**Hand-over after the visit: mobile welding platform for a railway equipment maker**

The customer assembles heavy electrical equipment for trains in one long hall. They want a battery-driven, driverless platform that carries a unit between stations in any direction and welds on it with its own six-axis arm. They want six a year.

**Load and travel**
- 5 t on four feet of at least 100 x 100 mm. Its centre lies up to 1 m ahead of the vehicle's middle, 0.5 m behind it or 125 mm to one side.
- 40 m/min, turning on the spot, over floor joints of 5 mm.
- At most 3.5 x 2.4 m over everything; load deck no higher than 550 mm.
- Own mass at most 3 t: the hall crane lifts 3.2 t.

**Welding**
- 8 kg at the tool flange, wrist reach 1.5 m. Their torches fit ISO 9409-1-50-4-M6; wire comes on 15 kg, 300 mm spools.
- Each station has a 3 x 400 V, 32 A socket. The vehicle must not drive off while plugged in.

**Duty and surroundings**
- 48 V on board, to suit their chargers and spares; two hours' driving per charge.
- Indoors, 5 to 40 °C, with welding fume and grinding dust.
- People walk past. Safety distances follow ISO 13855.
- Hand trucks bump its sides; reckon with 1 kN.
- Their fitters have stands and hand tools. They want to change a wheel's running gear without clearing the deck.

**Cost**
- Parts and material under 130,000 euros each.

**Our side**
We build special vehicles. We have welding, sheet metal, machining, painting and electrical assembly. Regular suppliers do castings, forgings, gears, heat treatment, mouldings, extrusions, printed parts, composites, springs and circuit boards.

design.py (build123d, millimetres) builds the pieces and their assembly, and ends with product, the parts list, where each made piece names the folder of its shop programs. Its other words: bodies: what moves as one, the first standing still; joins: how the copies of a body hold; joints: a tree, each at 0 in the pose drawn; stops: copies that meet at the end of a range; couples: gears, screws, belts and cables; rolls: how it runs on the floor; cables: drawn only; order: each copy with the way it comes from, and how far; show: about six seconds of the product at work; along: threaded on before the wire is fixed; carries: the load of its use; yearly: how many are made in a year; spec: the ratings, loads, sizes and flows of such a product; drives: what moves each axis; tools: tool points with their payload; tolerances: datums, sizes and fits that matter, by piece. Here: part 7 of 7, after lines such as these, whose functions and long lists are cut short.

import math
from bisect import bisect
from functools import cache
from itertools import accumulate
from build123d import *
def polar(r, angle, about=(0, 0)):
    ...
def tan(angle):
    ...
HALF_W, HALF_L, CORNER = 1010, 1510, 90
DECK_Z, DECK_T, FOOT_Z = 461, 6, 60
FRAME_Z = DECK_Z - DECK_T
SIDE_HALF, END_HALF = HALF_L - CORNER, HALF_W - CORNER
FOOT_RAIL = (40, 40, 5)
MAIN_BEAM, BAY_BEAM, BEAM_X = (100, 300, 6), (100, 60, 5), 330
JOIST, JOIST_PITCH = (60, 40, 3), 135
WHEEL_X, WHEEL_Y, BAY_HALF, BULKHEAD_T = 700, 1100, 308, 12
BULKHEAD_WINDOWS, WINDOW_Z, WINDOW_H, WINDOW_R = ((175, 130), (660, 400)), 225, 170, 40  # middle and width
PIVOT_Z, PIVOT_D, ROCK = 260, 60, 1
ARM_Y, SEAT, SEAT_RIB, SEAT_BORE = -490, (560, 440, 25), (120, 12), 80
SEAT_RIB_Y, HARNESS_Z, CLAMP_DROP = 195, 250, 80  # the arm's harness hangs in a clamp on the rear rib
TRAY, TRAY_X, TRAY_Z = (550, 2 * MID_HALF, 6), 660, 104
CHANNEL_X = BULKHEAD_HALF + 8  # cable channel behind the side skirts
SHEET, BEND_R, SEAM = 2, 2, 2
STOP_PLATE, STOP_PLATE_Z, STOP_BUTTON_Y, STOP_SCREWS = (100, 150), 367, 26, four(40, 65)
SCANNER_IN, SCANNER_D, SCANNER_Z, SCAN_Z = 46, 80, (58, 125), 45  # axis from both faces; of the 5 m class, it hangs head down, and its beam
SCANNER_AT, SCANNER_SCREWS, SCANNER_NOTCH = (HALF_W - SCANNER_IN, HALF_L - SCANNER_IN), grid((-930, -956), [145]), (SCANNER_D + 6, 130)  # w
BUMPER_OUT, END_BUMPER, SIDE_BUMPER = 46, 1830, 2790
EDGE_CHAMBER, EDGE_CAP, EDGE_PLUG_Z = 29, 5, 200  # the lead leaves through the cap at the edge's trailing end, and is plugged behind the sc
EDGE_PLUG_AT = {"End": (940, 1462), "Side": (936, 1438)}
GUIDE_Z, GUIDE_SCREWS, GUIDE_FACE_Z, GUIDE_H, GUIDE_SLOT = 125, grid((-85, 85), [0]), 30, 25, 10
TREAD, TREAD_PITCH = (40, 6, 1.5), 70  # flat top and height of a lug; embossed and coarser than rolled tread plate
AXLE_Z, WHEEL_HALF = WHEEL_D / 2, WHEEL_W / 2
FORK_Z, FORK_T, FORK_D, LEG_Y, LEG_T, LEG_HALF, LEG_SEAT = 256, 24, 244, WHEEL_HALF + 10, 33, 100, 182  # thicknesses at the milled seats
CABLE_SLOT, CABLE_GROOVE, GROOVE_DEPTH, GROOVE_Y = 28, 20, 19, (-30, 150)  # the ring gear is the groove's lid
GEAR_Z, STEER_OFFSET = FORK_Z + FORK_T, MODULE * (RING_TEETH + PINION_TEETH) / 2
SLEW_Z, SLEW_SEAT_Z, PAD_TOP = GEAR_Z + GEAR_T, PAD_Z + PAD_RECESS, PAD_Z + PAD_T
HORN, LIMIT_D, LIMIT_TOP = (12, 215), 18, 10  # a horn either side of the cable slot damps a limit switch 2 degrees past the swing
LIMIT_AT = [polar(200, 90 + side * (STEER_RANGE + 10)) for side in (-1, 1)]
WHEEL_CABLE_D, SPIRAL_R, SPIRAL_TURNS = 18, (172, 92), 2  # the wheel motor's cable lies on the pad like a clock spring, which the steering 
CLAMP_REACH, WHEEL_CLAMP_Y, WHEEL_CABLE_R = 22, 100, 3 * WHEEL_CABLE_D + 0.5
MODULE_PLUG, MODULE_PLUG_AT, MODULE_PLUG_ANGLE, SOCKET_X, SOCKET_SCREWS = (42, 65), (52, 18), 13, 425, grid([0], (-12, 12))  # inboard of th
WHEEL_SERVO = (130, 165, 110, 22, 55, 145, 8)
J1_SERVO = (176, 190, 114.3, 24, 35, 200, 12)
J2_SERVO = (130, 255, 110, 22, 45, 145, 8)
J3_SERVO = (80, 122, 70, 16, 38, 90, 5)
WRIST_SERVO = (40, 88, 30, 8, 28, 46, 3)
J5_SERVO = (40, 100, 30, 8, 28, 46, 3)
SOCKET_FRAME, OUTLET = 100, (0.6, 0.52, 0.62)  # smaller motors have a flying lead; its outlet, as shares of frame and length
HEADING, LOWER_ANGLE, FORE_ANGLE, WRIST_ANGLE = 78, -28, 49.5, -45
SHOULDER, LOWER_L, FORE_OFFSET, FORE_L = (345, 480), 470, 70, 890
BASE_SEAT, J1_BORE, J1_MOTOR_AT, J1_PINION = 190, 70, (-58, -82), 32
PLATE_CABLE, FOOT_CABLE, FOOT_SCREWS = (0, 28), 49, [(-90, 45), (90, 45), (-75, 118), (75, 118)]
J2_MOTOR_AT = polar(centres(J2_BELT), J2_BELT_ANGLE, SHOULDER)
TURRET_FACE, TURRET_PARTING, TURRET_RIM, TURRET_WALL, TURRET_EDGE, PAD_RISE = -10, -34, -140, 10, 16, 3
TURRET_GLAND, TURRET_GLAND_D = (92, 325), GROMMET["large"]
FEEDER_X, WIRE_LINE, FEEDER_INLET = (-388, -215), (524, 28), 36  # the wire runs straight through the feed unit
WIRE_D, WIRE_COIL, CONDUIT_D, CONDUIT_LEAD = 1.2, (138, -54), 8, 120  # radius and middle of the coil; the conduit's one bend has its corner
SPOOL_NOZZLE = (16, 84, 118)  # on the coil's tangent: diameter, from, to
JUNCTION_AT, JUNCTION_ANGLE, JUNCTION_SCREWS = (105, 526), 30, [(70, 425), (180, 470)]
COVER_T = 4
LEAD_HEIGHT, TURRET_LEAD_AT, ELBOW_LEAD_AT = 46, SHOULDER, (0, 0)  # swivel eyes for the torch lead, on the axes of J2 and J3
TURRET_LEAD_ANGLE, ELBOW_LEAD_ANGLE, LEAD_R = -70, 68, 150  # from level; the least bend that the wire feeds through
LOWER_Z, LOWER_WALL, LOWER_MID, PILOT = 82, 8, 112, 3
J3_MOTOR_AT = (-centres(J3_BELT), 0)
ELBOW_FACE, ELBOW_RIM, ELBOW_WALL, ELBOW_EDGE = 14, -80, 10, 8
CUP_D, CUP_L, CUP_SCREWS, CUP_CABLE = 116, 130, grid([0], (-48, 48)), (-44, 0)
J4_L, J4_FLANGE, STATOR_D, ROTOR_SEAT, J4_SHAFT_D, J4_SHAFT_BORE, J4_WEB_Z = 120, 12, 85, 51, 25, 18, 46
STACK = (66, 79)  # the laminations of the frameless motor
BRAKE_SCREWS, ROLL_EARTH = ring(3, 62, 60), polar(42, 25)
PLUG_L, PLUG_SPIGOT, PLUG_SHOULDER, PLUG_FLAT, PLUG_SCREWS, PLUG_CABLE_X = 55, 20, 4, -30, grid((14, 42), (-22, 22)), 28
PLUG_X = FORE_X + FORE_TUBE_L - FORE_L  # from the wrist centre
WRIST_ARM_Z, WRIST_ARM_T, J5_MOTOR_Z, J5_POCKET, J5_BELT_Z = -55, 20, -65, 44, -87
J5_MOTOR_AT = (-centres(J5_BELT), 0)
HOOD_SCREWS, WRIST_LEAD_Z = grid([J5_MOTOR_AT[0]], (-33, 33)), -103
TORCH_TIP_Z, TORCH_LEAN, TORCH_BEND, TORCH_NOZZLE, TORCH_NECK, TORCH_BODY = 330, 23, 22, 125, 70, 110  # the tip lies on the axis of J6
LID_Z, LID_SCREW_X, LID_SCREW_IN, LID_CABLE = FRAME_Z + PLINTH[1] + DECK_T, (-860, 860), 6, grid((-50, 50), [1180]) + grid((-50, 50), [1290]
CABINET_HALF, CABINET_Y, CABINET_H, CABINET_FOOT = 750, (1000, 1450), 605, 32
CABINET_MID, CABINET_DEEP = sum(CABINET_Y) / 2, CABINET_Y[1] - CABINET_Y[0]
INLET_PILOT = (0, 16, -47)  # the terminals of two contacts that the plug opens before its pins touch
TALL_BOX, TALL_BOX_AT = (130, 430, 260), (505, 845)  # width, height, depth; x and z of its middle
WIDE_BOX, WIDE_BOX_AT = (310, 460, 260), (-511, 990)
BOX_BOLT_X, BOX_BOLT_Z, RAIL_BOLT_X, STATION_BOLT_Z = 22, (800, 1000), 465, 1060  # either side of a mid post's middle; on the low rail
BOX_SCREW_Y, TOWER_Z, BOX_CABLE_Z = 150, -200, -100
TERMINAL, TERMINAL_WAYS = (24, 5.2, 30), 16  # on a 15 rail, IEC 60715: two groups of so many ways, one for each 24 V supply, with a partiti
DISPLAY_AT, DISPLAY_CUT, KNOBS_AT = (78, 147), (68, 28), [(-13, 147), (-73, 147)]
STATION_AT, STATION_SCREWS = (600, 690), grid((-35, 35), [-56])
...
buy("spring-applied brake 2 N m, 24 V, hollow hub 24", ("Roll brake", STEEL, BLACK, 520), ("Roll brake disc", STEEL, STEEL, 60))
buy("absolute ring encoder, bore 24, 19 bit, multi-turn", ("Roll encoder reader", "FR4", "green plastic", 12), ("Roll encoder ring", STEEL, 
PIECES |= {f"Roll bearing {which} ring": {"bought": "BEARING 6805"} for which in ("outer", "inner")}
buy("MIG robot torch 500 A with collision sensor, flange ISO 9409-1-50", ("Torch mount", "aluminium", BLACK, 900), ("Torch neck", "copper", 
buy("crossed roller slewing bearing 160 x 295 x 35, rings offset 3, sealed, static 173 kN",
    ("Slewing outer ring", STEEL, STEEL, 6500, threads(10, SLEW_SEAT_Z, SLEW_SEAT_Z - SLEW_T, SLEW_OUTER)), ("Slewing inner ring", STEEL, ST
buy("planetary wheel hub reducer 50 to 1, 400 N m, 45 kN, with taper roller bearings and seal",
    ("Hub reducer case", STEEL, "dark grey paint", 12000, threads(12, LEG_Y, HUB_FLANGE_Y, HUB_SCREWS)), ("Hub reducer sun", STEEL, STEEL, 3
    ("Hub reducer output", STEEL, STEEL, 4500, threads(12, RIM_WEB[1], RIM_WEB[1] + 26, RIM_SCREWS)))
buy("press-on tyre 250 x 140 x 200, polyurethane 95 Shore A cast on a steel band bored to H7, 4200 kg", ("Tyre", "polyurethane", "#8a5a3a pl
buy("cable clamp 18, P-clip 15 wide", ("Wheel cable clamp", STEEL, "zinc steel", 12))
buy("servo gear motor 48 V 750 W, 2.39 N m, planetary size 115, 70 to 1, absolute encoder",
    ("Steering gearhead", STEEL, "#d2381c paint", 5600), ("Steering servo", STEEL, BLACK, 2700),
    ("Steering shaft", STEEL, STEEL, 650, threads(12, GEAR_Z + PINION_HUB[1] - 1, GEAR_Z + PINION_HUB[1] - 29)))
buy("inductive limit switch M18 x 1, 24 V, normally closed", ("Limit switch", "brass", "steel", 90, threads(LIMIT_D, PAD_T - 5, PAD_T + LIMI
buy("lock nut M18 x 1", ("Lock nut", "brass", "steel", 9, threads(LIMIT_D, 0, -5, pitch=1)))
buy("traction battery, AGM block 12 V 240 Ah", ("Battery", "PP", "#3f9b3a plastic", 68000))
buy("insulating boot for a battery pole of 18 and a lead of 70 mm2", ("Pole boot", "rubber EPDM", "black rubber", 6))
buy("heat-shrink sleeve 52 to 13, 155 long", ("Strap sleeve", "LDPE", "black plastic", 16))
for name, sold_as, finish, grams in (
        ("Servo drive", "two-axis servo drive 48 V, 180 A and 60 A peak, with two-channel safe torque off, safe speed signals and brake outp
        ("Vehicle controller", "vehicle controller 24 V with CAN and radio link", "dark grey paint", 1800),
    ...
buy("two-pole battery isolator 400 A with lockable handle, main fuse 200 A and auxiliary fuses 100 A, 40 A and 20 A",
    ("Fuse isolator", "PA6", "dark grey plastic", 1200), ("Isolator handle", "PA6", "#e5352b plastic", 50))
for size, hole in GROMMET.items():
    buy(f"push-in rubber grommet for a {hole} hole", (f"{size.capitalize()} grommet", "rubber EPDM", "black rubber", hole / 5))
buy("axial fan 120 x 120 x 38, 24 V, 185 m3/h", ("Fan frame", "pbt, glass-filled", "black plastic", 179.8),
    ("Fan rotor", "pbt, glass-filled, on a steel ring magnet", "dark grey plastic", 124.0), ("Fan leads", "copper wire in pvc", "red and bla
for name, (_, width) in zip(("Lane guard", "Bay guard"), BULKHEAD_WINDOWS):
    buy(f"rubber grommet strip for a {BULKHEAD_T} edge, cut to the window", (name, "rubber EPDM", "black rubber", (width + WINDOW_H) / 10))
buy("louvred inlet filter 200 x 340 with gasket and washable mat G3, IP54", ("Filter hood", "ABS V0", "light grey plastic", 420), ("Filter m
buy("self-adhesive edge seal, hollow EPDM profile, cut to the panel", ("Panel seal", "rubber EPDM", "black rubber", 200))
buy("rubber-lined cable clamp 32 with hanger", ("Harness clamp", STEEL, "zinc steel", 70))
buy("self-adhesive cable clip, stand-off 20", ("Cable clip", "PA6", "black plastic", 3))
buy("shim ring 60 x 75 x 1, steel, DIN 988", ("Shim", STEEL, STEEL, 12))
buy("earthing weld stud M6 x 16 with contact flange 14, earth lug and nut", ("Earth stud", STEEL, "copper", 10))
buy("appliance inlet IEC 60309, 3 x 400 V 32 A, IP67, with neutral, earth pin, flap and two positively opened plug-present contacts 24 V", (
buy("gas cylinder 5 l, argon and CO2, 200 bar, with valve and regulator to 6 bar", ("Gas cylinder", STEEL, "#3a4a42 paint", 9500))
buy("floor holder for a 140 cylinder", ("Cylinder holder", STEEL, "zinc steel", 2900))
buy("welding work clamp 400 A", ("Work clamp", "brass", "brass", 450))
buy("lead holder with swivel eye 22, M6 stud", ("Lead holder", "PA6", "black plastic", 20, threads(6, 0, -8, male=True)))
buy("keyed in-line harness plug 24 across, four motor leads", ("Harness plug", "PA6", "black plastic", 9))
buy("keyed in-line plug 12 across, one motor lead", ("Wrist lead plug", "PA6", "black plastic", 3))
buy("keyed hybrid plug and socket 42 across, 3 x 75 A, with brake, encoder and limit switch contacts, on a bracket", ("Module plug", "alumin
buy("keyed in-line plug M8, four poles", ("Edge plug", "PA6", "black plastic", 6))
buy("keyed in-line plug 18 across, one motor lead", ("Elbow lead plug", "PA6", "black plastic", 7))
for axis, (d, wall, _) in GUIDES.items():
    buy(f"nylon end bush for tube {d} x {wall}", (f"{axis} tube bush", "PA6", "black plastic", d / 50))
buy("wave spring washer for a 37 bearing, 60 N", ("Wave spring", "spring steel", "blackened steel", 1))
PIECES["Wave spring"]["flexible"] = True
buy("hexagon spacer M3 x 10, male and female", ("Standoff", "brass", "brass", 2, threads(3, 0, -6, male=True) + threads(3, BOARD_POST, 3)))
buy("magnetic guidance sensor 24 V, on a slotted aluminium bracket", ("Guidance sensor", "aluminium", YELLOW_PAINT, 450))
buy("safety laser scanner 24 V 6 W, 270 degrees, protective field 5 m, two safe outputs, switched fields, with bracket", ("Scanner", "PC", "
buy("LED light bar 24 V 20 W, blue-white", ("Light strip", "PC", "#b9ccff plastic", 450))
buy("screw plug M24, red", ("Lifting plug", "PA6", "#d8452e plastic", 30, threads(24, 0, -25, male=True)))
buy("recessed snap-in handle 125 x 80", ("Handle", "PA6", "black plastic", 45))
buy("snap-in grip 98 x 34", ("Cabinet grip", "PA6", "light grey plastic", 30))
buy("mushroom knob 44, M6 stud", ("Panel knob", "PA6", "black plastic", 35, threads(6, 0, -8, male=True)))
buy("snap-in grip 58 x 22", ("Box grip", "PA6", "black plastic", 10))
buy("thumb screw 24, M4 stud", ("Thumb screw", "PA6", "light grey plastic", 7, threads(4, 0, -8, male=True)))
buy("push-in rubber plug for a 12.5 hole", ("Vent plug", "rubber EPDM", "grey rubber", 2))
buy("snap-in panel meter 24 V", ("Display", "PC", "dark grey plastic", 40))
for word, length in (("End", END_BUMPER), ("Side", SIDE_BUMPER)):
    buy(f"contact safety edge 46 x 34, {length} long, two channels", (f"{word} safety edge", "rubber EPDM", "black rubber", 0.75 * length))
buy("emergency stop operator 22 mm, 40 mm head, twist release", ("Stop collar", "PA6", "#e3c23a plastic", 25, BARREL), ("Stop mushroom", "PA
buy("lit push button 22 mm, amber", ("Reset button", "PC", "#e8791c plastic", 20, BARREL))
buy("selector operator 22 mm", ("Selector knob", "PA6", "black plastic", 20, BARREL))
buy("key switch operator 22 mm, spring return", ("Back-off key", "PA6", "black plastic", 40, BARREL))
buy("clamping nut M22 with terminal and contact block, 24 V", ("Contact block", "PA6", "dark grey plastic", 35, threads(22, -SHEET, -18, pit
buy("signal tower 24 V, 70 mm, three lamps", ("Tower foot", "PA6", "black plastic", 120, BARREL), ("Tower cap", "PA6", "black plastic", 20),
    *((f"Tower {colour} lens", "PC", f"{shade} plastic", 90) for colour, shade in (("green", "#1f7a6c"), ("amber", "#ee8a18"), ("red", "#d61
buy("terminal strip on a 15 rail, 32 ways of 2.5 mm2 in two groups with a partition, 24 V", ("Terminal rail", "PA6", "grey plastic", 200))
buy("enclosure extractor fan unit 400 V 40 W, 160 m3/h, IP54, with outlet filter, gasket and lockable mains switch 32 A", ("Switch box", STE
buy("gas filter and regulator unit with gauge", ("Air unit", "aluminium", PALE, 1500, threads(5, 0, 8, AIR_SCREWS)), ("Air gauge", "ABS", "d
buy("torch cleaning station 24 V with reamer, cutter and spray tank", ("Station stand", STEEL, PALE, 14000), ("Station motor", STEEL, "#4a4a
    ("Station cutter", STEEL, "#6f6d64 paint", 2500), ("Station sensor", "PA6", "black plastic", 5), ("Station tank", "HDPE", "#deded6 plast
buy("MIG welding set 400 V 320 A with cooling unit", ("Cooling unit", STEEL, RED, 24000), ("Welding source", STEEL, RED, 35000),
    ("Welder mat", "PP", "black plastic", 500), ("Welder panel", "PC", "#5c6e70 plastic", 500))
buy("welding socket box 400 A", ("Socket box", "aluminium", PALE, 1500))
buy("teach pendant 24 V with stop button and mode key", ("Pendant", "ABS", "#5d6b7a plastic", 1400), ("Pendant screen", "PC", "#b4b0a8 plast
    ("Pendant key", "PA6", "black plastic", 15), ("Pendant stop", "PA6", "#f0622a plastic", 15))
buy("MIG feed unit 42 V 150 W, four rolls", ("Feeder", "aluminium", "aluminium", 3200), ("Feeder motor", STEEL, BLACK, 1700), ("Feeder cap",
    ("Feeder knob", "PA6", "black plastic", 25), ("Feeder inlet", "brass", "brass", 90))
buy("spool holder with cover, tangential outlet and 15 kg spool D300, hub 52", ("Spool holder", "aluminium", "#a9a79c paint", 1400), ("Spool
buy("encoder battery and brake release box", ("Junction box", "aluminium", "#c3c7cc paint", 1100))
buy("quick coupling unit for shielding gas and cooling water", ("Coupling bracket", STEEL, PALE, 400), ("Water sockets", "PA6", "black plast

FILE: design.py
# Supply rails
#   48 V, 240 Ah: four blocks in series > two-pole isolator, worked from outside at the left hatch > 200 A fuse > two-pole contactor > bus bar (70 mm2, 14 across).
#     From the bus bar: left and right pair of servo drives (100 A fuse and 2 x 35 mm2, 18 across, each). They draw 80 A in all when speeding up
#     with full load; the vehicle controller holds them to 180 A.
#     From the isolator's auxiliary fuses, so that a stop leaves them on: inverter (74 A; 100 A fuse, 35 mm2, 11 across), charger (40 A), converter (20 A).
#   3 x 400 V, 32 A, from the mains at the work place: inlet on the enclosure > mains switch (5 x 6 mm2, 16 across) > residual current device and breakers >
#     two contactors in series > welding set (25 A), and charger (230 V, 10 A), which reports to the vehicle controller. The battery never feeds the arc.
#     The plug itself opens two contacts in the inlet (4 x 0.5 mm2, 5 across, to the safety controller): live or not, and with the switch on or off, it holds the wheels' torque off and their brakes on.
#   3 x 400 V, 4.3 A: inverter > its own residual current device and breakers > arm controller (6 A), extractor (2 A).
#   24 V, 25 A: converter > vehicle controller (light bar, guidance sensors, signal tower, cleaning station), safety controller, and stop board (both scanners, 1 A each).
#   24 V of the arm controller: the arm's brakes, the brake release box on the turret, the enclosure's two fans, the pendant.
#   Earth: every 230 V and 400 V cable has its earth core; chassis, enclosure, both its panels and the housing of the frameless motor have a screw or stud and a wire of their own.
#   Tall box, 32 ways: on the arm controller's 24 V the pendant's stop (4), enabling switch (4), supply (2), data (2), mode key (2) and screen (1) take 15 of the lower 16;
#     on the converter's 24 V the tower (4) and the cleaning station (3) take 7 of the upper 16.
#   Heat: the enclosure is shut and sealed. Two fans push 160 m3/h in through the filter and the extractor takes it out through its own, so its 0.5 kW leave 10 K warmer.
# Motors: one hybrid cable each, with phases, 24 V brake and encoder pairs; J4's pairs part from it at the plug in the elbow
#   four wheel servos, 61 A (180 A peak): first axis of their servo drive, 18 across, by a spiral on the pad and down the hollow slewing bearing
#   four steering servos, 20 A (60 A peak): second axis of the same drive, 10 across; their two limit switches in series to its input, 5 across
#   J1 and J2, 6 A (18 A peak), 10 across; J3, 3 A, 8 across; J4, J5 and J6 (200 V amplifiers), 5 across: arm controller, through the guide tubes of the hollow joints
# Stop circuit, category 3: the stop board gathers three stop buttons, four safety edges and two back-off keys, each group on two channels with test pulses
#   of their own, and the two scanners' supply, safe outputs and field lines, for the safety controller. Its outputs, all on two channels:
#   torque off at the servo drives, which closes the brakes, and the main contactor; the arm controller's safe stop; the welding set's two contactors. It reads every contactor back.
#   A scanner stops wheels and arm under control, and leaves the controllers on; a button or an edge also drops the contactors. It resets when an amber button is let go.
#   It picks the scanners' fields by speed and direction. For driving they have to be worked out from stops gentle enough to keep the lighter rear wheel down:
#   0.7 m at 0.74 m/s holds only for a stop in 0.25 s, and 0.15 m at a watched 0.1 m/s only for one in 13 mm, within an edge's travel.
#   For the arm the field ends 4.3 m from J1 all round, less the taught outline of the work. ISO 13855: torch 2142 + 1182 + 1600 mm/s x 0.5 s + 100 for the scanner; shadows counted, the two reach 4.4 m or more.
#   While a back-off key is held, edges and scanners are bridged and the vehicle creeps at 0.05 m/s; the stop buttons still act.
# Welding, 320 A: source > socket box > hose package > couplings and feed unit on the turret > torch lead > torch; work clamp > socket box > source.
#   Gas (cylinder > filter and regulator), water (cooling unit, flow and return) and the feed unit's 42 V take the same way; wire: spool > conduit > feed unit.
#   Hose package and torch lead are each drawn as one sheath
# Cables are tied to trays and tubes every 300 and at each terminal; the ties aren't drawn
CABLES = []
GREY, DARK, POWER, SERVO, GREEN_YELLOW = "grey rubber", "black rubber", "#a3281e rubber", "#e07a1a rubber", "#8fb82a rubber"


def on(body_, frame, *points):
    return [(body_, Vector(point(frame, *p))) for p in points]


def fixed(*points):
    return on("frame", HERE, *points)


def cable(d, finish, stops, beside=(0, 0), alone=0, r=0):
    """Straight runs from stop to stop with round bends; beside: its place across a bundle, which it has left at the last stops (alone)."""
    r = r or 3.2 * d + math.hypot(*beside)
    ways = [(b - a).normalized() for (_, a), (_, b) in zip(stops, stops[1:])]
    shift = Plane((0, 0, 0), z_dir=ways[0]).from_local_coords((*beside, 0))
    through = [(stops[0][0], stops[0][1] + shift, ways[0])]
    for k, ((body_, corner), a, b) in enumerate(zip(stops[1:], ways, ways[1:]), 1):
        shift *= k < len(stops) - alone
        reach = r * tan(a.get_angle(b) / 2)
        through.append((body_, corner - a * reach + shift, a))
        if reach > 0.01:
            shift = shift.rotate(Axis((0, 0, 0), a.cross(b)), a.get_angle(b))
            through.append((body_, corner + b * reach + shift, b))
    through.append((stops[-1][0], stops[-1][1] + shift * (not alone), ways[-1]))
    CABLES.append({"d": d, "finish": finish, "through": [[body_, [round(v, 1) for v in p], [round(v, 3) for v in way]] for body_, p, way in through]})


def strip_end(place, size, x):
    return point(place, x, 6 - 0.42 * size[1], size[2] + 10)


def terminal(name, x=0, side=0, k=0):
    """A point on the terminal strip of a boxed unit."""
    if name in CABINET_UNITS:
        return strip_end(LID * Pos(CABINET_UNITS[name][1], CABINET_MID), CABINET_UNITS[name][0], x)
    side = side or (1 if name in RIGHT_BAY else -1)
    size, places = (RIGHT_BAY if side > 0 else LEFT_BAY)[name]
    return strip_end(TRAYS[side] * Pos(*places[k]), size, x)


def plug(name):
    return point(BOARD_AT, *PLUGS[name], BOARD_POST + BOARD_T + HEADER_H)


def above(p, z):
    return (p[0], p[1], z)


def arch(d, finish, a, b, z, r=0):
    cable(d, finish, fixed(a, above(a, z), above(b, z), b), r=r)


def inward(a, z, y):
    """From a terminal up to z, and down beside the main beam to the gap under it."""
    x = math.copysign(BEAM_X + 110, a[0])
    return [a, above(a, z), (x, y, z), (x, y, UNDER_BEAM_Z)]


def across(d, finish, a, b, z, y):
    cable(d, finish, fixed(*inward(a, z, y), *inward(b, z, y)[::-1]))


UNDER_BEAM_Z, LANE_X, LANE_Z = 130, BULKHEAD_WINDOWS[0][0], 165
POLES = {side: [(side * (BATTERY_X + u), y + v, TRAY_Z + BATTERY[2] + POLE[1]) for y in BATTERY_Y for u, v in POLE_AT] for side in BOTH}
LINK_Z, LINK_R = FRAME_Z - JOIST[1] - 8.5, 42  # the battery leads pass under the joists

# ---- 48 V
for side in BOTH:
    arch(14, POWER, *POLES[side][1:3], LINK_Z, LINK_R)
    arch(18, DARK, terminal("Servo drive", -75, side), terminal("Servo drive", -75, side, 1), 260)
cable(14, POWER, fixed(*[p for side in BOTH for p in (POLES[side][0], above(POLES[side][0], LINK_Z), (side * 560, -755, LINK_Z), (side * 560, -755, UNDER_BEAM_Z))[::side]]), r=LINK_R)
arch(14, POWER, POLES[-1][3], terminal("Fuse isolator", -49), LINK_Z, LINK_R)
cable(14, DARK, fixed(POLES[1][3], above(POLES[1][3], LINK_Z), (440, -125, LINK_Z), (440, -125, UNDER_BEAM_Z), *inward(terminal("Fuse isolator", -34), 330, -125)[::-1]), r=LINK_R)
arch(14, POWER, terminal("Fuse isolator", 48), terminal("Contactor", 48), 250)
arch(14, DARK, terminal("Fuse isolator", 30), terminal("Contactor", 28), 270)
arch(14, POWER, terminal("Contactor", -20), terminal("Bus bar", -75), 250)
arch(14, DARK, terminal("Contactor", -48), terminal("Bus bar", -115), 270)
arch(18, DARK, terminal("Bus bar", -40), terminal("Servo drive", -50, -1), 290)
across(18, DARK, terminal("Bus bar", 10), terminal("Servo drive", -50, 1), 300, 380)
across(8, DARK, terminal("Fuse isolator", 14), terminal("Converter", -50), 300, 30)
arch(8, DARK, terminal("Charger", -80), terminal("Fuse isolator", 4), 330)


def to_cabinet(lane, z, hole, dx, end, top):
    """Along the lane under the deck, up through the plinth lid, and down on a terminal."""
    x, y = LID_CABLE[hole][0] + dx, LID_CABLE[hole][1]
    return [(lane, 900, z), (x, y, z), (x, y, top), above(end, top), end]


def to_lane(a, z, y, lane, lane_z):
    """From a terminal in a bay, under the main beam into the lane."""
    return [*inward(a, z, y), (lane, y, UNDER_BEAM_Z), (lane, 700, lane_z)]


for k, finish in enumerate((POWER, DARK)):
    cable(11, finish, fixed(*inward(terminal("Fuse isolator", -8 - 12 * k), 345 + 15 * k, 160 + 30 * k), (-200, 160 + 30 * k, UNDER_BEAM_Z), (LANE_X + 20 * k, 620, 250),
                            *to_cabinet(LANE_X + 20 * k, 250, 1, 16 * k, terminal("Inverter", 30 * k - 120), 900 + 20 * k)))

# ---- wheel modules
GROOVE_Z, SPIRAL_Z, SOCKET_Y = GEAR_Z - GROOVE_DEPTH + WHEEL_CABLE_D / 2, PAD_TOP + WHEEL_CABLE_D / 2 + 1, LEG_Y + LEG_T + 0.73 * WHEEL_SERVO[1]
SPIRAL = [polar(SPIRAL_R[0] + (SPIRAL_R[1] - SPIRAL_R[0]) * angle / (360 * SPIRAL_TURNS), -angle) for angle in range(0, 360 * SPIRAL_TURNS - 30, 30)]
for (side, end), module in MODULES.items():
    tag, k = f"{'rear' if end > 0 else 'front'} {'right' if side > 0 else 'left'}", end > 0
    carrier_body, hand = "frame" if k else "rocker", -side * end
    a, b = terminal("Servo drive", 20 * side + 10, side, k), terminal("Servo drive", 45 * side + 25, side, k)
    (entry, riser), (socket, pins) = into_bay(side, end), (point(module_plug(side, end) * MODULE_PLUG_AXIS, z=z) for z in (0, MODULE_PLUG[1]))
    if k:
        to_wheel, to_steering = [above(a, 270), entry, socket], [above(b, 240), (side * 830, 750, 170)]
    else:
        to_wheel = [above(a, 398), (entry[0], -600, 398), above(entry, 398), entry, socket]
        to_steering = [above(b, 385), (side * 830, -752, 385), (side * 830, -752, 170)]
    coil = [(hand * x, y, SPIRAL_Z) for x, y in SPIRAL]
    cable(WHEEL_CABLE_D, SERVO, fixed(a, *to_wheel), r=WHEEL_CABLE_R)
    cable(WHEEL_CABLE_D, SERVO, fixed(pins, riser) + on(carrier_body, HERE, above(riser, SPIRAL_Z)) + on(carrier_body, module, *coil)
          + on(f"{tag} fork", module, (hand * 105, 45, SPIRAL_Z), (hand * 117, -48, SPIRAL_Z), (0, -48, SPIRAL_Z), (0, GROOVE_Y[0], GROOVE_Z), (0, SOCKET_Y, GROOVE_Z),
               (0, SOCKET_Y, AXLE_Z + 0.6 * WHEEL_SERVO[0])), r=WHEEL_CABLE_R)
    near, far = sorted((point(module, x, y, PAD_TOP + LIMIT_TOP) for x, y in LIMIT_AT), key=lambda p: abs(p[1]))
    cable(5, GREY, fixed(a, *to_wheel), (-13, 0), r=WHEEL_CABLE_R)
    cable(5, GREY, fixed(pins, riser) + on(carrier_body, HERE, above(riser, 398), above(near, 400), near), (0, 13), 2, 20)
    cable(4, GREY, on(carrier_body, HERE, *((x + side * 5, y, z) for x, y, z in (near, above(near, 395), above(far, 395), far))))
    cable(10, SERVO, fixed(b, *to_steering, (side * 830, end * 820, 170)) + on(carrier_body, HERE, (side * 931, end * 865, 115), (side * 931, end * (WHEEL_Y - 15), 115)))

# ---- 24 V, signals and stop circuit
arch(6, GREY, terminal("Converter", 0), plug("supply"), 215)
arch(6, GREY, terminal("Converter", 40), terminal("Vehicle controller", 85), 215)
arch(6, GREY, terminal("Converter", 20), terminal("Safety controller", -66), 230)
arch(8, GREY, plug("fields"), terminal("Safety controller", -52), 245)
arch(8, GREY, plug("inputs"), terminal("Safety controller", -38), 230)
arch(5, GREY, terminal("Safety controller", -24), terminal("Vehicle controller", 65), 230)
across(5, GREY, terminal("Safety controller", -10), terminal("Contactor", 5), 260, -20)
arch(8, GREY, terminal("Safety controller", 60), terminal("Servo drive", -20, 1), 245)  # torque off and speed, handed on from drive to drive
arch(6, GREY, terminal("Vehicle controller", 45), terminal("Servo drive", -5, 1), 225)
across(6, GREY, terminal("Servo drive", 85, 1, 1), terminal("Servo drive", 85, -1, 1), 225, 560)
for side in BOTH:
    arch(6, GREY, terminal("Servo drive", 85, side), terminal("Servo drive", 45 * side + 8, side, 1), 215)


def to_side(a, side, z, y):
    """From a terminal in the right bay to the channel behind the skirts."""
    if side > 0:
        return [a, above(a, z), (CHANNEL_X, y, z)]
    return [*inward(a, 200, y), (-BEAM_X - 110, y, UNDER_BEAM_Z), (-BEAM_X - 110, y, z), (-CHANNEL_X, y, z)]


for side, stop_end, scanner_end in ((1, "front", "rear"), (-1, "rear", "front")):
    for k, way, z, y in ((f"{stop_end} stop", -side, STOP_PLATE_Z + 18, -110), (f"{scanner_end} key", side, STOP_PLATE_Z + 12, 40)):
        cable(5, GREY, fixed(*to_side(plug(k), side, z, y), (side * CHANNEL_X, way * 1436, z), (side * 956, way * 1436, z)))
    z, corner_x = STOP_PLATE_Z - STOP_BUTTON_Y, side * CHANNEL_X
    cable(5, GREY, fixed(*to_side(plug(f"{stop_end} reset"), side, CHANNEL_Z - 3, -100), (corner_x, -side * 1436, CHANNEL_Z - 3), (corner_x, -side * 1436, z), (side * 956, -side * 1436, z)))
    head = (side * (SCANNER_AT[0] - 8), side * (SCANNER_AT[1] - 14), SCANNER_Z[1])
    cable(6, GREY, fixed(*to_side(plug(f"{scanner_end} scanner"), side, CHANNEL_Z + 3, 50), (corner_x, side * 1430, CHANNEL_Z + 3), (corner_x, side * 1430, 230), above(head, 170), head))
EDGE_Z = FOOT_Z + FOOT_RAIL[1] / 2
EDGE_LEADS = {"End": [(END_BUMPER / 2, HALF_L + EDGE_CHAMBER), (END_HALF + 9, HALF_L + EDGE_CHAMBER), (END_HALF + 9, HALF_L - 18)],  # round the foot rail's end
              "Side": [(HALF_W + EDGE_CHAMBER, SIDE_BUMPER / 2), (HALF_W + EDGE_CHAMBER, SIDE_HALF + 9), (HALF_W - 18, SIDE_HALF + 9)]}
for side, names in ((1, ("rear edge", "right edge")), (-1, ("front edge", "left edge"))):
    for k, (name, (word, lead)) in enumerate(zip(names, EDGE_LEADS.items())):
        at, x, z = EDGE_PLUG_AT[word], CHANNEL_X + 11 * k - 5.5, CHANNEL_Z
        run = [*((*p, EDGE_Z) for p in lead), (*lead[-1], 140), (*at, EDGE_PLUG_Z - 20), (*at, EDGE_PLUG_Z + 60), (x, 1426, 300), (x, 1426, z), (x, 1340, z)]
        cable(4, GREY, fixed(*to_side(plug(name), side, z, -90 - 6 * k), *((side * u, side * v, w) for u, v, w in run[::-1])))
TO_GUIDE = {end: [(150, end * 1440, LANE_Z), (60, end * 1440, LANE_Z), (60, end * 1440, GUIDE_FACE_Z + GUIDE_H)] for end in BOTH}
for pin, end, last in ((-85, -1, TO_GUIDE[-1]), (-65, 1, TO_GUIDE[1]), (-45, -1, [(200, -1440, LANE_Z), (200, -1440, 53), (200, -1478, 53)])):
    x = last[0][0]
    cable(5, GREY, fixed(*inward(terminal("Vehicle controller", pin), 200, 200), (x, 200, UNDER_BEAM_Z), (x, end * 600, LANE_Z), *last))
cable(6, GREY, fixed(*inward(plug("pendant stop"), 200, 0), (-140, 0, UNDER_BEAM_Z), (-140, 600, 200), *to_cabinet(-140, 200, 0, 22, terminal("Arm controller", 180), 1030)))
cable(6, GREY, fixed(*to_lane(terminal("Vehicle controller", -15), 215, 300, 205, 205), *to_cabinet(205, 205, 3, 14, terminal("Arm controller", 100), 1050)))
across(5, GREY, terminal("Charger", 40), terminal("Vehicle controller", -30), 260, 270)
cable(6, GREY, fixed(*to_lane(terminal("Safety controller", 10), 275, 175, -125, 185), *to_cabinet(-125, 185, 2, 20, terminal("Arm controller", 165), 1040)))  # safe stop
cable(6, GREY, fixed(*to_lane(terminal("Safety controller", 30), 290, 165, 130, 185), *to_cabinet(130, 185, 3, 22, terminal("Breaker panel", -46), 1000)))  # the welding set's contactors
a = point(INLET, *INLET_PILOT)
cable(5, GREY, fixed(*to_lane(terminal("Safety controller", 45), 305, 150, -135, 172), *to_cabinet(-135, 172, 2, -20, (a[0] + 25, *a[1:]), 1060), a))  # plug present

# ---- boxes on the frame, station, pendant
TALL, WIDE, TERMINAL_Z = BOXES["Tall box"], BOXES["Wide box"], -SHEET - TERMINAL[2]
RAIL_X = {name: box_bolts(at)[0][0] for name, at in (("Tall box", TALL_BOX_AT), ("Wide box", WIDE_BOX_AT))}


def into_box(name, size, at, dx, y, dz=0):
    """Up through the box's floor to its terminal strip."""
    middle, z = sum(BOX_BOLT_Z) / 2 - at[1], BOX_CABLE_Z + dz
    return on("frame", BOXES[name], (dx, -size[1] / 2 - 50, z), (dx, -size[1] / 2 + 35, z), (RAIL_X[name], middle + y, z), (RAIL_X[name], middle + y, TERMINAL_Z))


a, gland = terminal("Vehicle controller", 20), DECK_GLANDS[0]
cable(6, GREY, fixed(a, above(a, 330), (*gland, 330), (*gland, 520)) + into_box("Tall box", TALL_BOX, TALL_BOX_AT, 3, 20))
cable(8, GREY, fixed(*to_cabinet(145, 210, 3, -2, terminal("Arm controller", 120), 1110)[::-1], (145, 740, 210), (145, 660, UNDER_BEAM_Z), (450, 690, UNDER_BEAM_Z), (450, 690, 350),
                     (gland[0], gland[1] + 8, 350), (gland[0], gland[1] + 8, 520)) + into_box("Tall box", TALL_BOX, TALL_BOX_AT, 3, -25, 7.5))
cable(5, GREY, on("frame", TALL, (RAIL_X["Tall box"], 115, TERMINAL_Z), (RAIL_X["Tall box"], 115, -100), (0, 115, TOWER_Z), (0, TALL_BOX[1] / 2 - 44, TOWER_Z)))
cable(6, GREY, fixed((STATION_AT[0] - 27, 700, 600), (500, 700, 600), (470, 720, 520), (498, 760, 520)) + into_box("Tall box", TALL_BOX, TALL_BOX_AT, 9.5, 40)[1:])
gland = DECK_GLANDS[1]
cable(6, GREY, fixed(*inward(terminal("Vehicle controller", 0), 240, 340), (-440, 340, UNDER_BEAM_Z), (-440, 340, 350), (gland[0] + 8, gland[1] + 4, 350), (gland[0] + 8, gland[1] + 4, 600))
      + into_box("Wide box", WIDE_BOX, WIDE_BOX_AT, 0, -60))
for k, (x, y, depth) in enumerate([(*DISPLAY_AT, 24), *((*at, 44) for at in KNOBS_AT)]):
    cable(4, GREY, on("frame", WIDE, (RAIL_X["Wide box"], 20 * k - 70, TERMINAL_Z), (RAIL_X["Wide box"], 20 * k - 70, -120), (x, y + 12 * (k == 0), -160), (x, y + 12 * (k == 0), depth - WIDE_BOX[2])))
LYING = DECK_Z + TREAD[2]
cable(12, GREY, fixed((600, PENDANT_AT[1] + PENDANT[1] / 2, 485), *((x, y, LYING + z) for x, y, z in (
    (600, -242, 8), (690, 20, 7), (690, 250, 7), (420, 470, 7), (150, 370, 7), (160, 60, 7), (215, -150, 7), (400, -170, 7), (520, 80, 20), (780, 380, 22), (800, 520, 7), (420, 560, 7), (400, 760, 7), (511, 760, 30))))
      + into_box("Tall box", TALL_BOX, TALL_BOX_AT, -6.5, -55)[1:], r=50)
cable(12, GREY, fixed((STATION_AT[0] + 195, 790, 600), (880, 790, 600), (985, 690, 530), (900, 430, 500), (640, 440, LYING + 20), (330, 330, LYING + 20), (230, 520, LYING + 7), (330, 720, LYING + 7), (400, 715, 620), (TALL_BOX_AT[0] - 110, 715, 760), (TALL_BOX_AT[0] - TALL_BOX[0] / 2, 715, 760)), r=40)
cable(6, DARK, fixed((PENDANT_AT[0] + PENDANT[0] / 2, -370, 480), (790, -370, LYING + 4), (890, -490, LYING + 4), (840, -630, LYING + 4), (PENDANT_AT[0] + PENDANT[0] / 2, -610, 480)), r=70)

# ---- 230 V, 400 V and earth
a, b = point(INLET, z=-35), terminal("Breaker panel", -33)
cable(16, DARK, fixed(a, point(INLET, z=-95), above(point(INLET, z=-95), 1100), (500, a[1], 1100), (620, 1295, 915), (CABINET_HALF, 1295, 915)))
cable(16, DARK, fixed(b, above(b, 915), (680, 1195, 915), (CABINET_HALF, 1195, 915)))
cable(9, DARK, fixed(*to_lane(terminal("Charger", 70), 280, 240, -205, 200), *to_cabinet(-205, 200, 2, -8, terminal("Breaker panel", -19), 1130)))
arch(10, DARK, terminal("Inverter", 120), terminal("Breaker panel", 9), 860)
arch(10, DARK, terminal("Breaker panel", 22), terminal("Arm controller", 150), 1090)
a = terminal("Breaker panel", 35)
cable(6, DARK, fixed(a, above(a, 880), (a[0], 1245, 880), (CABINET_HALF, 1245, 880)))
for d, finish, (dx, dy), y, lane, z, hole, beside, end, top in ((14, DARK, (-4, -3), 700, -200, 240, 1, -16, terminal("Breaker panel", -5), 1010),
                                                                (6, GREY, (-1, 8.5), 680, -165, 225, 3, -16, terminal("Arm controller", 20), 1030)):  # the welding set's supply and control
    x = gland[0] + dx
    cable(d, finish, fixed((x, WELDER_AT[1] + 280, 600), (x, gland[1] + dy, 600), (x, gland[1] + dy, 320), (-450, y, 320), (-450, y, UNDER_BEAM_Z), (lane, y - 60, UNDER_BEAM_Z), (lane, 740, z),
                           *to_cabinet(lane, z, hole, beside, end, top)))
STUD = {name: [point(place, z=z) for z in (16, 68)] for name, place in EARTH.items()}
arch(4, GREEN_YELLOW, terminal("Charger", 90), point(CHASSIS_EARTH, z=8), 240)
a = terminal("Breaker panel", 46)
cable(6, GREEN_YELLOW, fixed(a, above(a, 850), (a[0] - 20, STUD["shell"][1][1], 900), *STUD["shell"][::-1]))
for name in ("Cabinet front", "Cabinet back"):
    cable(4, GREEN_YELLOW, fixed(*STUD["shell"], STUD[name][0]))
a = point(CHASSIS_EARTH, z=8)
cable(6, GREEN_YELLOW, fixed(a, above(a, 142), (-145, a[1], 142), (-145, 700, 240), *to_cabinet(-145, 240, 2, 8, STUD["shell"][1], 1140), STUD["shell"][0]))

for k, place in enumerate(FANS):
    a, b = terminal("Arm controller", -180 + 20 * k), point(place, 0, -FAN_S / 2 - 12, FAN_WIRE / 2)
    arch(4, GREY, a, b, 1040)

# ---- arm
a, ELBOW_CABLE_Z = terminal("Arm controller", 60), ELBOW_RIM + 14
TRUNK = (fixed(*to_cabinet(-LANE_X, 280, 0, -6, a, 1070)[::-1], (-LANE_X, 600, 280), (0, -100, HARNESS_Z), (0, ARM_Y, HARNESS_Z)) + on("turret", ARM, (0, -3, 152), (0, FOOT_CABLE + 11, 224)))
TO_ELBOW = (TRUNK + on("turret", TURRET, (150, 440, -112), (*SHOULDER, -112)) + on("lower arm", LOWER_AT, (0, 0, LOWER_MID), (LOWER_L, 0, LOWER_MID)) + on("elbow", ELBOW, (0, 0, ELBOW_CABLE_Z)))
TO_WRIST = TO_ELBOW + on("elbow", ELBOW, (55, FORE_OFFSET, ELBOW_CABLE_Z), (100, FORE_OFFSET, 0)) + on("elbow", ROLL, (0, 0, 0)) + on("forearm", ROLL, (0, 0, J4_L + 60))
J5_OUTLET = (J5_MOTOR_AT[0] - OUTLET[0] * J5_SERVO[0], 0, J5_MOTOR_Z + sum(OUTLET[1:]) / 2 * J5_SERVO[1])

for d, beside, alone, stops in (
        (10, (-9, 5.5), 2, TRUNK + on("turret", TURRET, (*TURRET_GLAND, -118), (*TURRET_GLAND, -J1_MOTOR_AT[1]), (J1_MOTOR_AT[0] + 0.6 * J1_SERVO[0], TURRET_GLAND[1] + 8, -J1_MOTOR_AT[1]))),
        (10, (9, 5.5), 2, TRUNK + on("turret", TURRET, (*TURRET_GLAND, -118), (*TURRET_GLAND, 180), (J2_MOTOR_AT[0] - 0.6 * J2_SERVO[0], J2_MOTOR_AT[1], 180))),
        (8, (0, -6.1), 2, TO_ELBOW + on("elbow", ELBOW * Pos(*J3_MOTOR_AT), (*CUP_CABLE, ELBOW_CABLE_Z), (*CUP_CABLE, PAD_Z_ELBOW + OUTLET[1] * J3_SERVO[1]))),
        (5, (0, 4.4), 2, TO_ELBOW + on("elbow", ELBOW, (70, FORE_OFFSET, -38)) + on("elbow", ROLL, (38, 0, STACK[0] - 5.5))),
        (5, (-2.7, 0), 3, TO_WRIST + on("forearm", WRIST, (PLUG_X - 120, 0, 0), (PLUG_X - 60, *J5_LEAD), (PLUG_X + 32, *J5_LEAD), J5_OUTLET)),
        (5, (2.7, 0), 3, TO_WRIST + on("forearm", WRIST, (PLUG_X + PLUG_CABLE_X, 0, 0), (PLUG_X + PLUG_CABLE_X, 0, WRIST_LEAD_Z), (0, 0, WRIST_LEAD_Z)) + on("wrist", HAND, (OUTLET[0] * WRIST_SERVO[0], 0, 0)))):
    cable(d, SERVO, stops, beside, alone)
cable(3, GREEN_YELLOW, TO_ELBOW + on("elbow", ELBOW, (70, FORE_OFFSET + ROLL_EARTH[1], -ROLL_EARTH[0])) + on("elbow", ROLL, (*ROLL_EARTH, J4_WEB_Z - 4)), (7, -1), 2)
cable(4, GREY, on("lower arm", LOWER_AT, (LOWER_L, 0, 35)) + on("elbow", ELBOW, (0, 0, ELBOW_CABLE_Z), (70, FORE_OFFSET, -24)) + on("elbow", ROLL, (24, 0, 13)), (-7.4, 0), 2)  # J4's encoder
cable(6, GREY, TRUNK + on("turret", TURRET, (*TURRET_GLAND, -118), (*TURRET_GLAND, 60), (*JUNCTION_AT, 60), (*JUNCTION_AT, PAD_Z_TURRET + 4)), (-12.5, -2), 2)


# ---- welding: current, gas, water and wire
def to_socket_box(dx, d):
    x, z = SOCKET_BOX_AT[0] + dx, LYING + d / 2
    return fixed((x - 150, -160, z), (x, -290, z + 10), (x, SOCKET_BOX_AT[1] + 65, z + 10))


def from_socket(dx, y):
    return [(SOCKET_BOX_AT[0] + dx, SOCKET_BOX_AT[1] - 80, DECK_Z + 50), (SOCKET_BOX_AT[0] + dx, y, DECK_Z + 50)]


def coiled(r, eighths, d, z):
    return [(*polar(r - d * k / 8, 290 - 45 * k, COIL_AT), LYING + z + d / 2) for k in range(eighths)]


for x, face, dx, d in ((-55, 4, -38, 16), (0, -5, -22, 8), (55, 4, -6, 16)):
    cable(d, DARK, on("frame", WELDER * SOURCE_FRONT, (x, -120, face), (x, -120, 110)) + to_socket_box(dx, d))
for x, dx in ((175, 10), (190, 22)):
    cable(8, DARK, on("frame", WELDER, (x, -280, 60), (x, -360, 60)) + to_socket_box(dx, 8))
AIR = WIDE * box_sides(WIDE_BOX)[0]
a, b = point(BOTTLE, 0, -60, 510), point(AIR, -38, 80, 50)
cable(8, DARK, fixed(a, (a[0], 970, a[2]), (b[0], 970, b[2]), b))
a = point(AIR, -60, -5, 118)
cable(8, DARK, fixed(a, above(a, LYING + 4), (-350, 640, LYING + 4), (-350, -60, LYING + 4)) + to_socket_box(36, 8))
cable(28, DARK, fixed(*from_socket(-22, -700), (-500, -700, LYING + 14), *coiled(COIL_R, 22, 28, 0)) + on("turret", TURRET, (-280, 250, -260), (-280, 250, PAD_Z_TURRET - 4)))
cable(16, DARK, fixed(*from_socket(22, -750), (-480, -750, LYING + 8), *coiled(COIL_R - 25, 19, 16, 28)) + on("frame", DECK * Pos(*COIL_AT), (-135, 15, 12), (-70, 15, 12)))
cable(16, DARK, on("turret", TURRET, (-245, 330, PAD_Z_TURRET - 4), (-245, 330, -90), (-300, 530, -90), (-300, 530, -4)))
# The wire leaves the coil on its tangent, and one bend, the way that it was wound, brings it in line with the feed unit
PAY_OFF = TURRET * SPOOL * pay_off()
cable(WIRE_D, "copper", on("turret", PAY_OFF, (0, 0, 0), (0, 0, SPOOL_NOZZLE[1])))
cable(CONDUIT_D, DARK, on("turret", PAY_OFF, (0, 0, SPOOL_NOZZLE[1])) + on("turret", TURRET, CONDUIT_CORNER, (FEEDER_X[0] - FEEDER_INLET, *WIRE_LINE)), r=LEAD_R)
# The torch lead slides in its two eyes, whose distance no axis changes; the loop between them holds 280 of slack for the wrist
TURRET_EYE_Z, ELBOW_EYE_Z, LOOP_Y = TURRET_RIM - COVER_T - LEAD_HEIGHT, ELBOW_RIM - COVER_T - LEAD_HEIGHT, 95
ELBOW_AT = polar(LOWER_L, LOWER_ANGLE, SHOULDER)
LOOP = [(x - (y - LOOP_Y) / tan(angle), LOOP_Y, z) for (x, y), angle, z in ((SHOULDER, TURRET_LEAD_ANGLE, TURRET_EYE_Z), (ELBOW_AT, ELBOW_LEAD_ANGLE, ELBOW_EYE_Z))]
cable(18, DARK, on("turret", TURRET, (FEEDER_X[1], *WIRE_LINE), (-100, *WIRE_LINE), (-35, WIRE_LINE[0], TURRET_EYE_Z), (*polar(-LEAD_R, TURRET_LEAD_ANGLE, SHOULDER), TURRET_EYE_Z))
      + on("lower arm", TURRET, *LOOP) + on("elbow", ELBOW, (*polar(545, ELBOW_LEAD_ANGLE - FORE_ANGLE), ELBOW_EYE_Z), (715, 0, -170))
      + on("flange", TOOL * TORCH, (0, 0, -TORCH_BODY - 120), (0, 0, -TORCH_BODY)), r=LEAD_R)

ALL_STEER = [f"{end} {side} steer" for end in ("front", "rear") for side in ("right", "left")]
product = {
    "name": "Omnidirectional platform with a welding arm",
    "yearly": 6,
    "pieces": PIECES,
    "bodies": BODIES,
    "joins": JOINS,
    "joints": JOINTS,
    "stops": [{"joint": "rock", "at": side * ROCK, "between": [cheeks[0], side_rails[side]]} for side in BOTH],
    "couples": COUPLES,
    "drives": DRIVES,
    "tools": [{"on": "Tool flange-1", "at": point(TOOL), "payload_kg": 8}],
    "rolls": {"along": list(AHEAD), "wheels": WHEELS},
    "cables": CABLES,
    "order": ORDER,
    "tolerances": {"together": [["Arm sole", "Arm base"], ["Arm sole", "Arm seat"]]},  # the sole is screwed to each in turn, and the dowel holes are reamed through it
    "carries": [{"on": ["Middle deck-1", "Arm deck-1", "Rear deck-1", "Right deck-1", "Left deck-1"], "newtons": 49050}],
    "show": [
        {"move": {"roll": 700}, "seconds": 1.5},
        {"move": {"J2": 105, "J3": -95, **{joint: 45 for joint in ALL_STEER}}, "seconds": 1.5},
        {"move": {"J1": -150, "J3": -150, "J4": 40, **{joint: 0 for joint in ALL_STEER}}, "seconds": 1.5},
        {"move": {"J2": 75, "J3": -135, "J5": -15, "J6": 120}, "seconds": 1},
        {"move": {"J1": -110, "J4": -40, "J5": 30, "J6": -120}, "seconds": 1.5},
    ],
    "spec": {"grams": 2400000, "volts": 48},
}
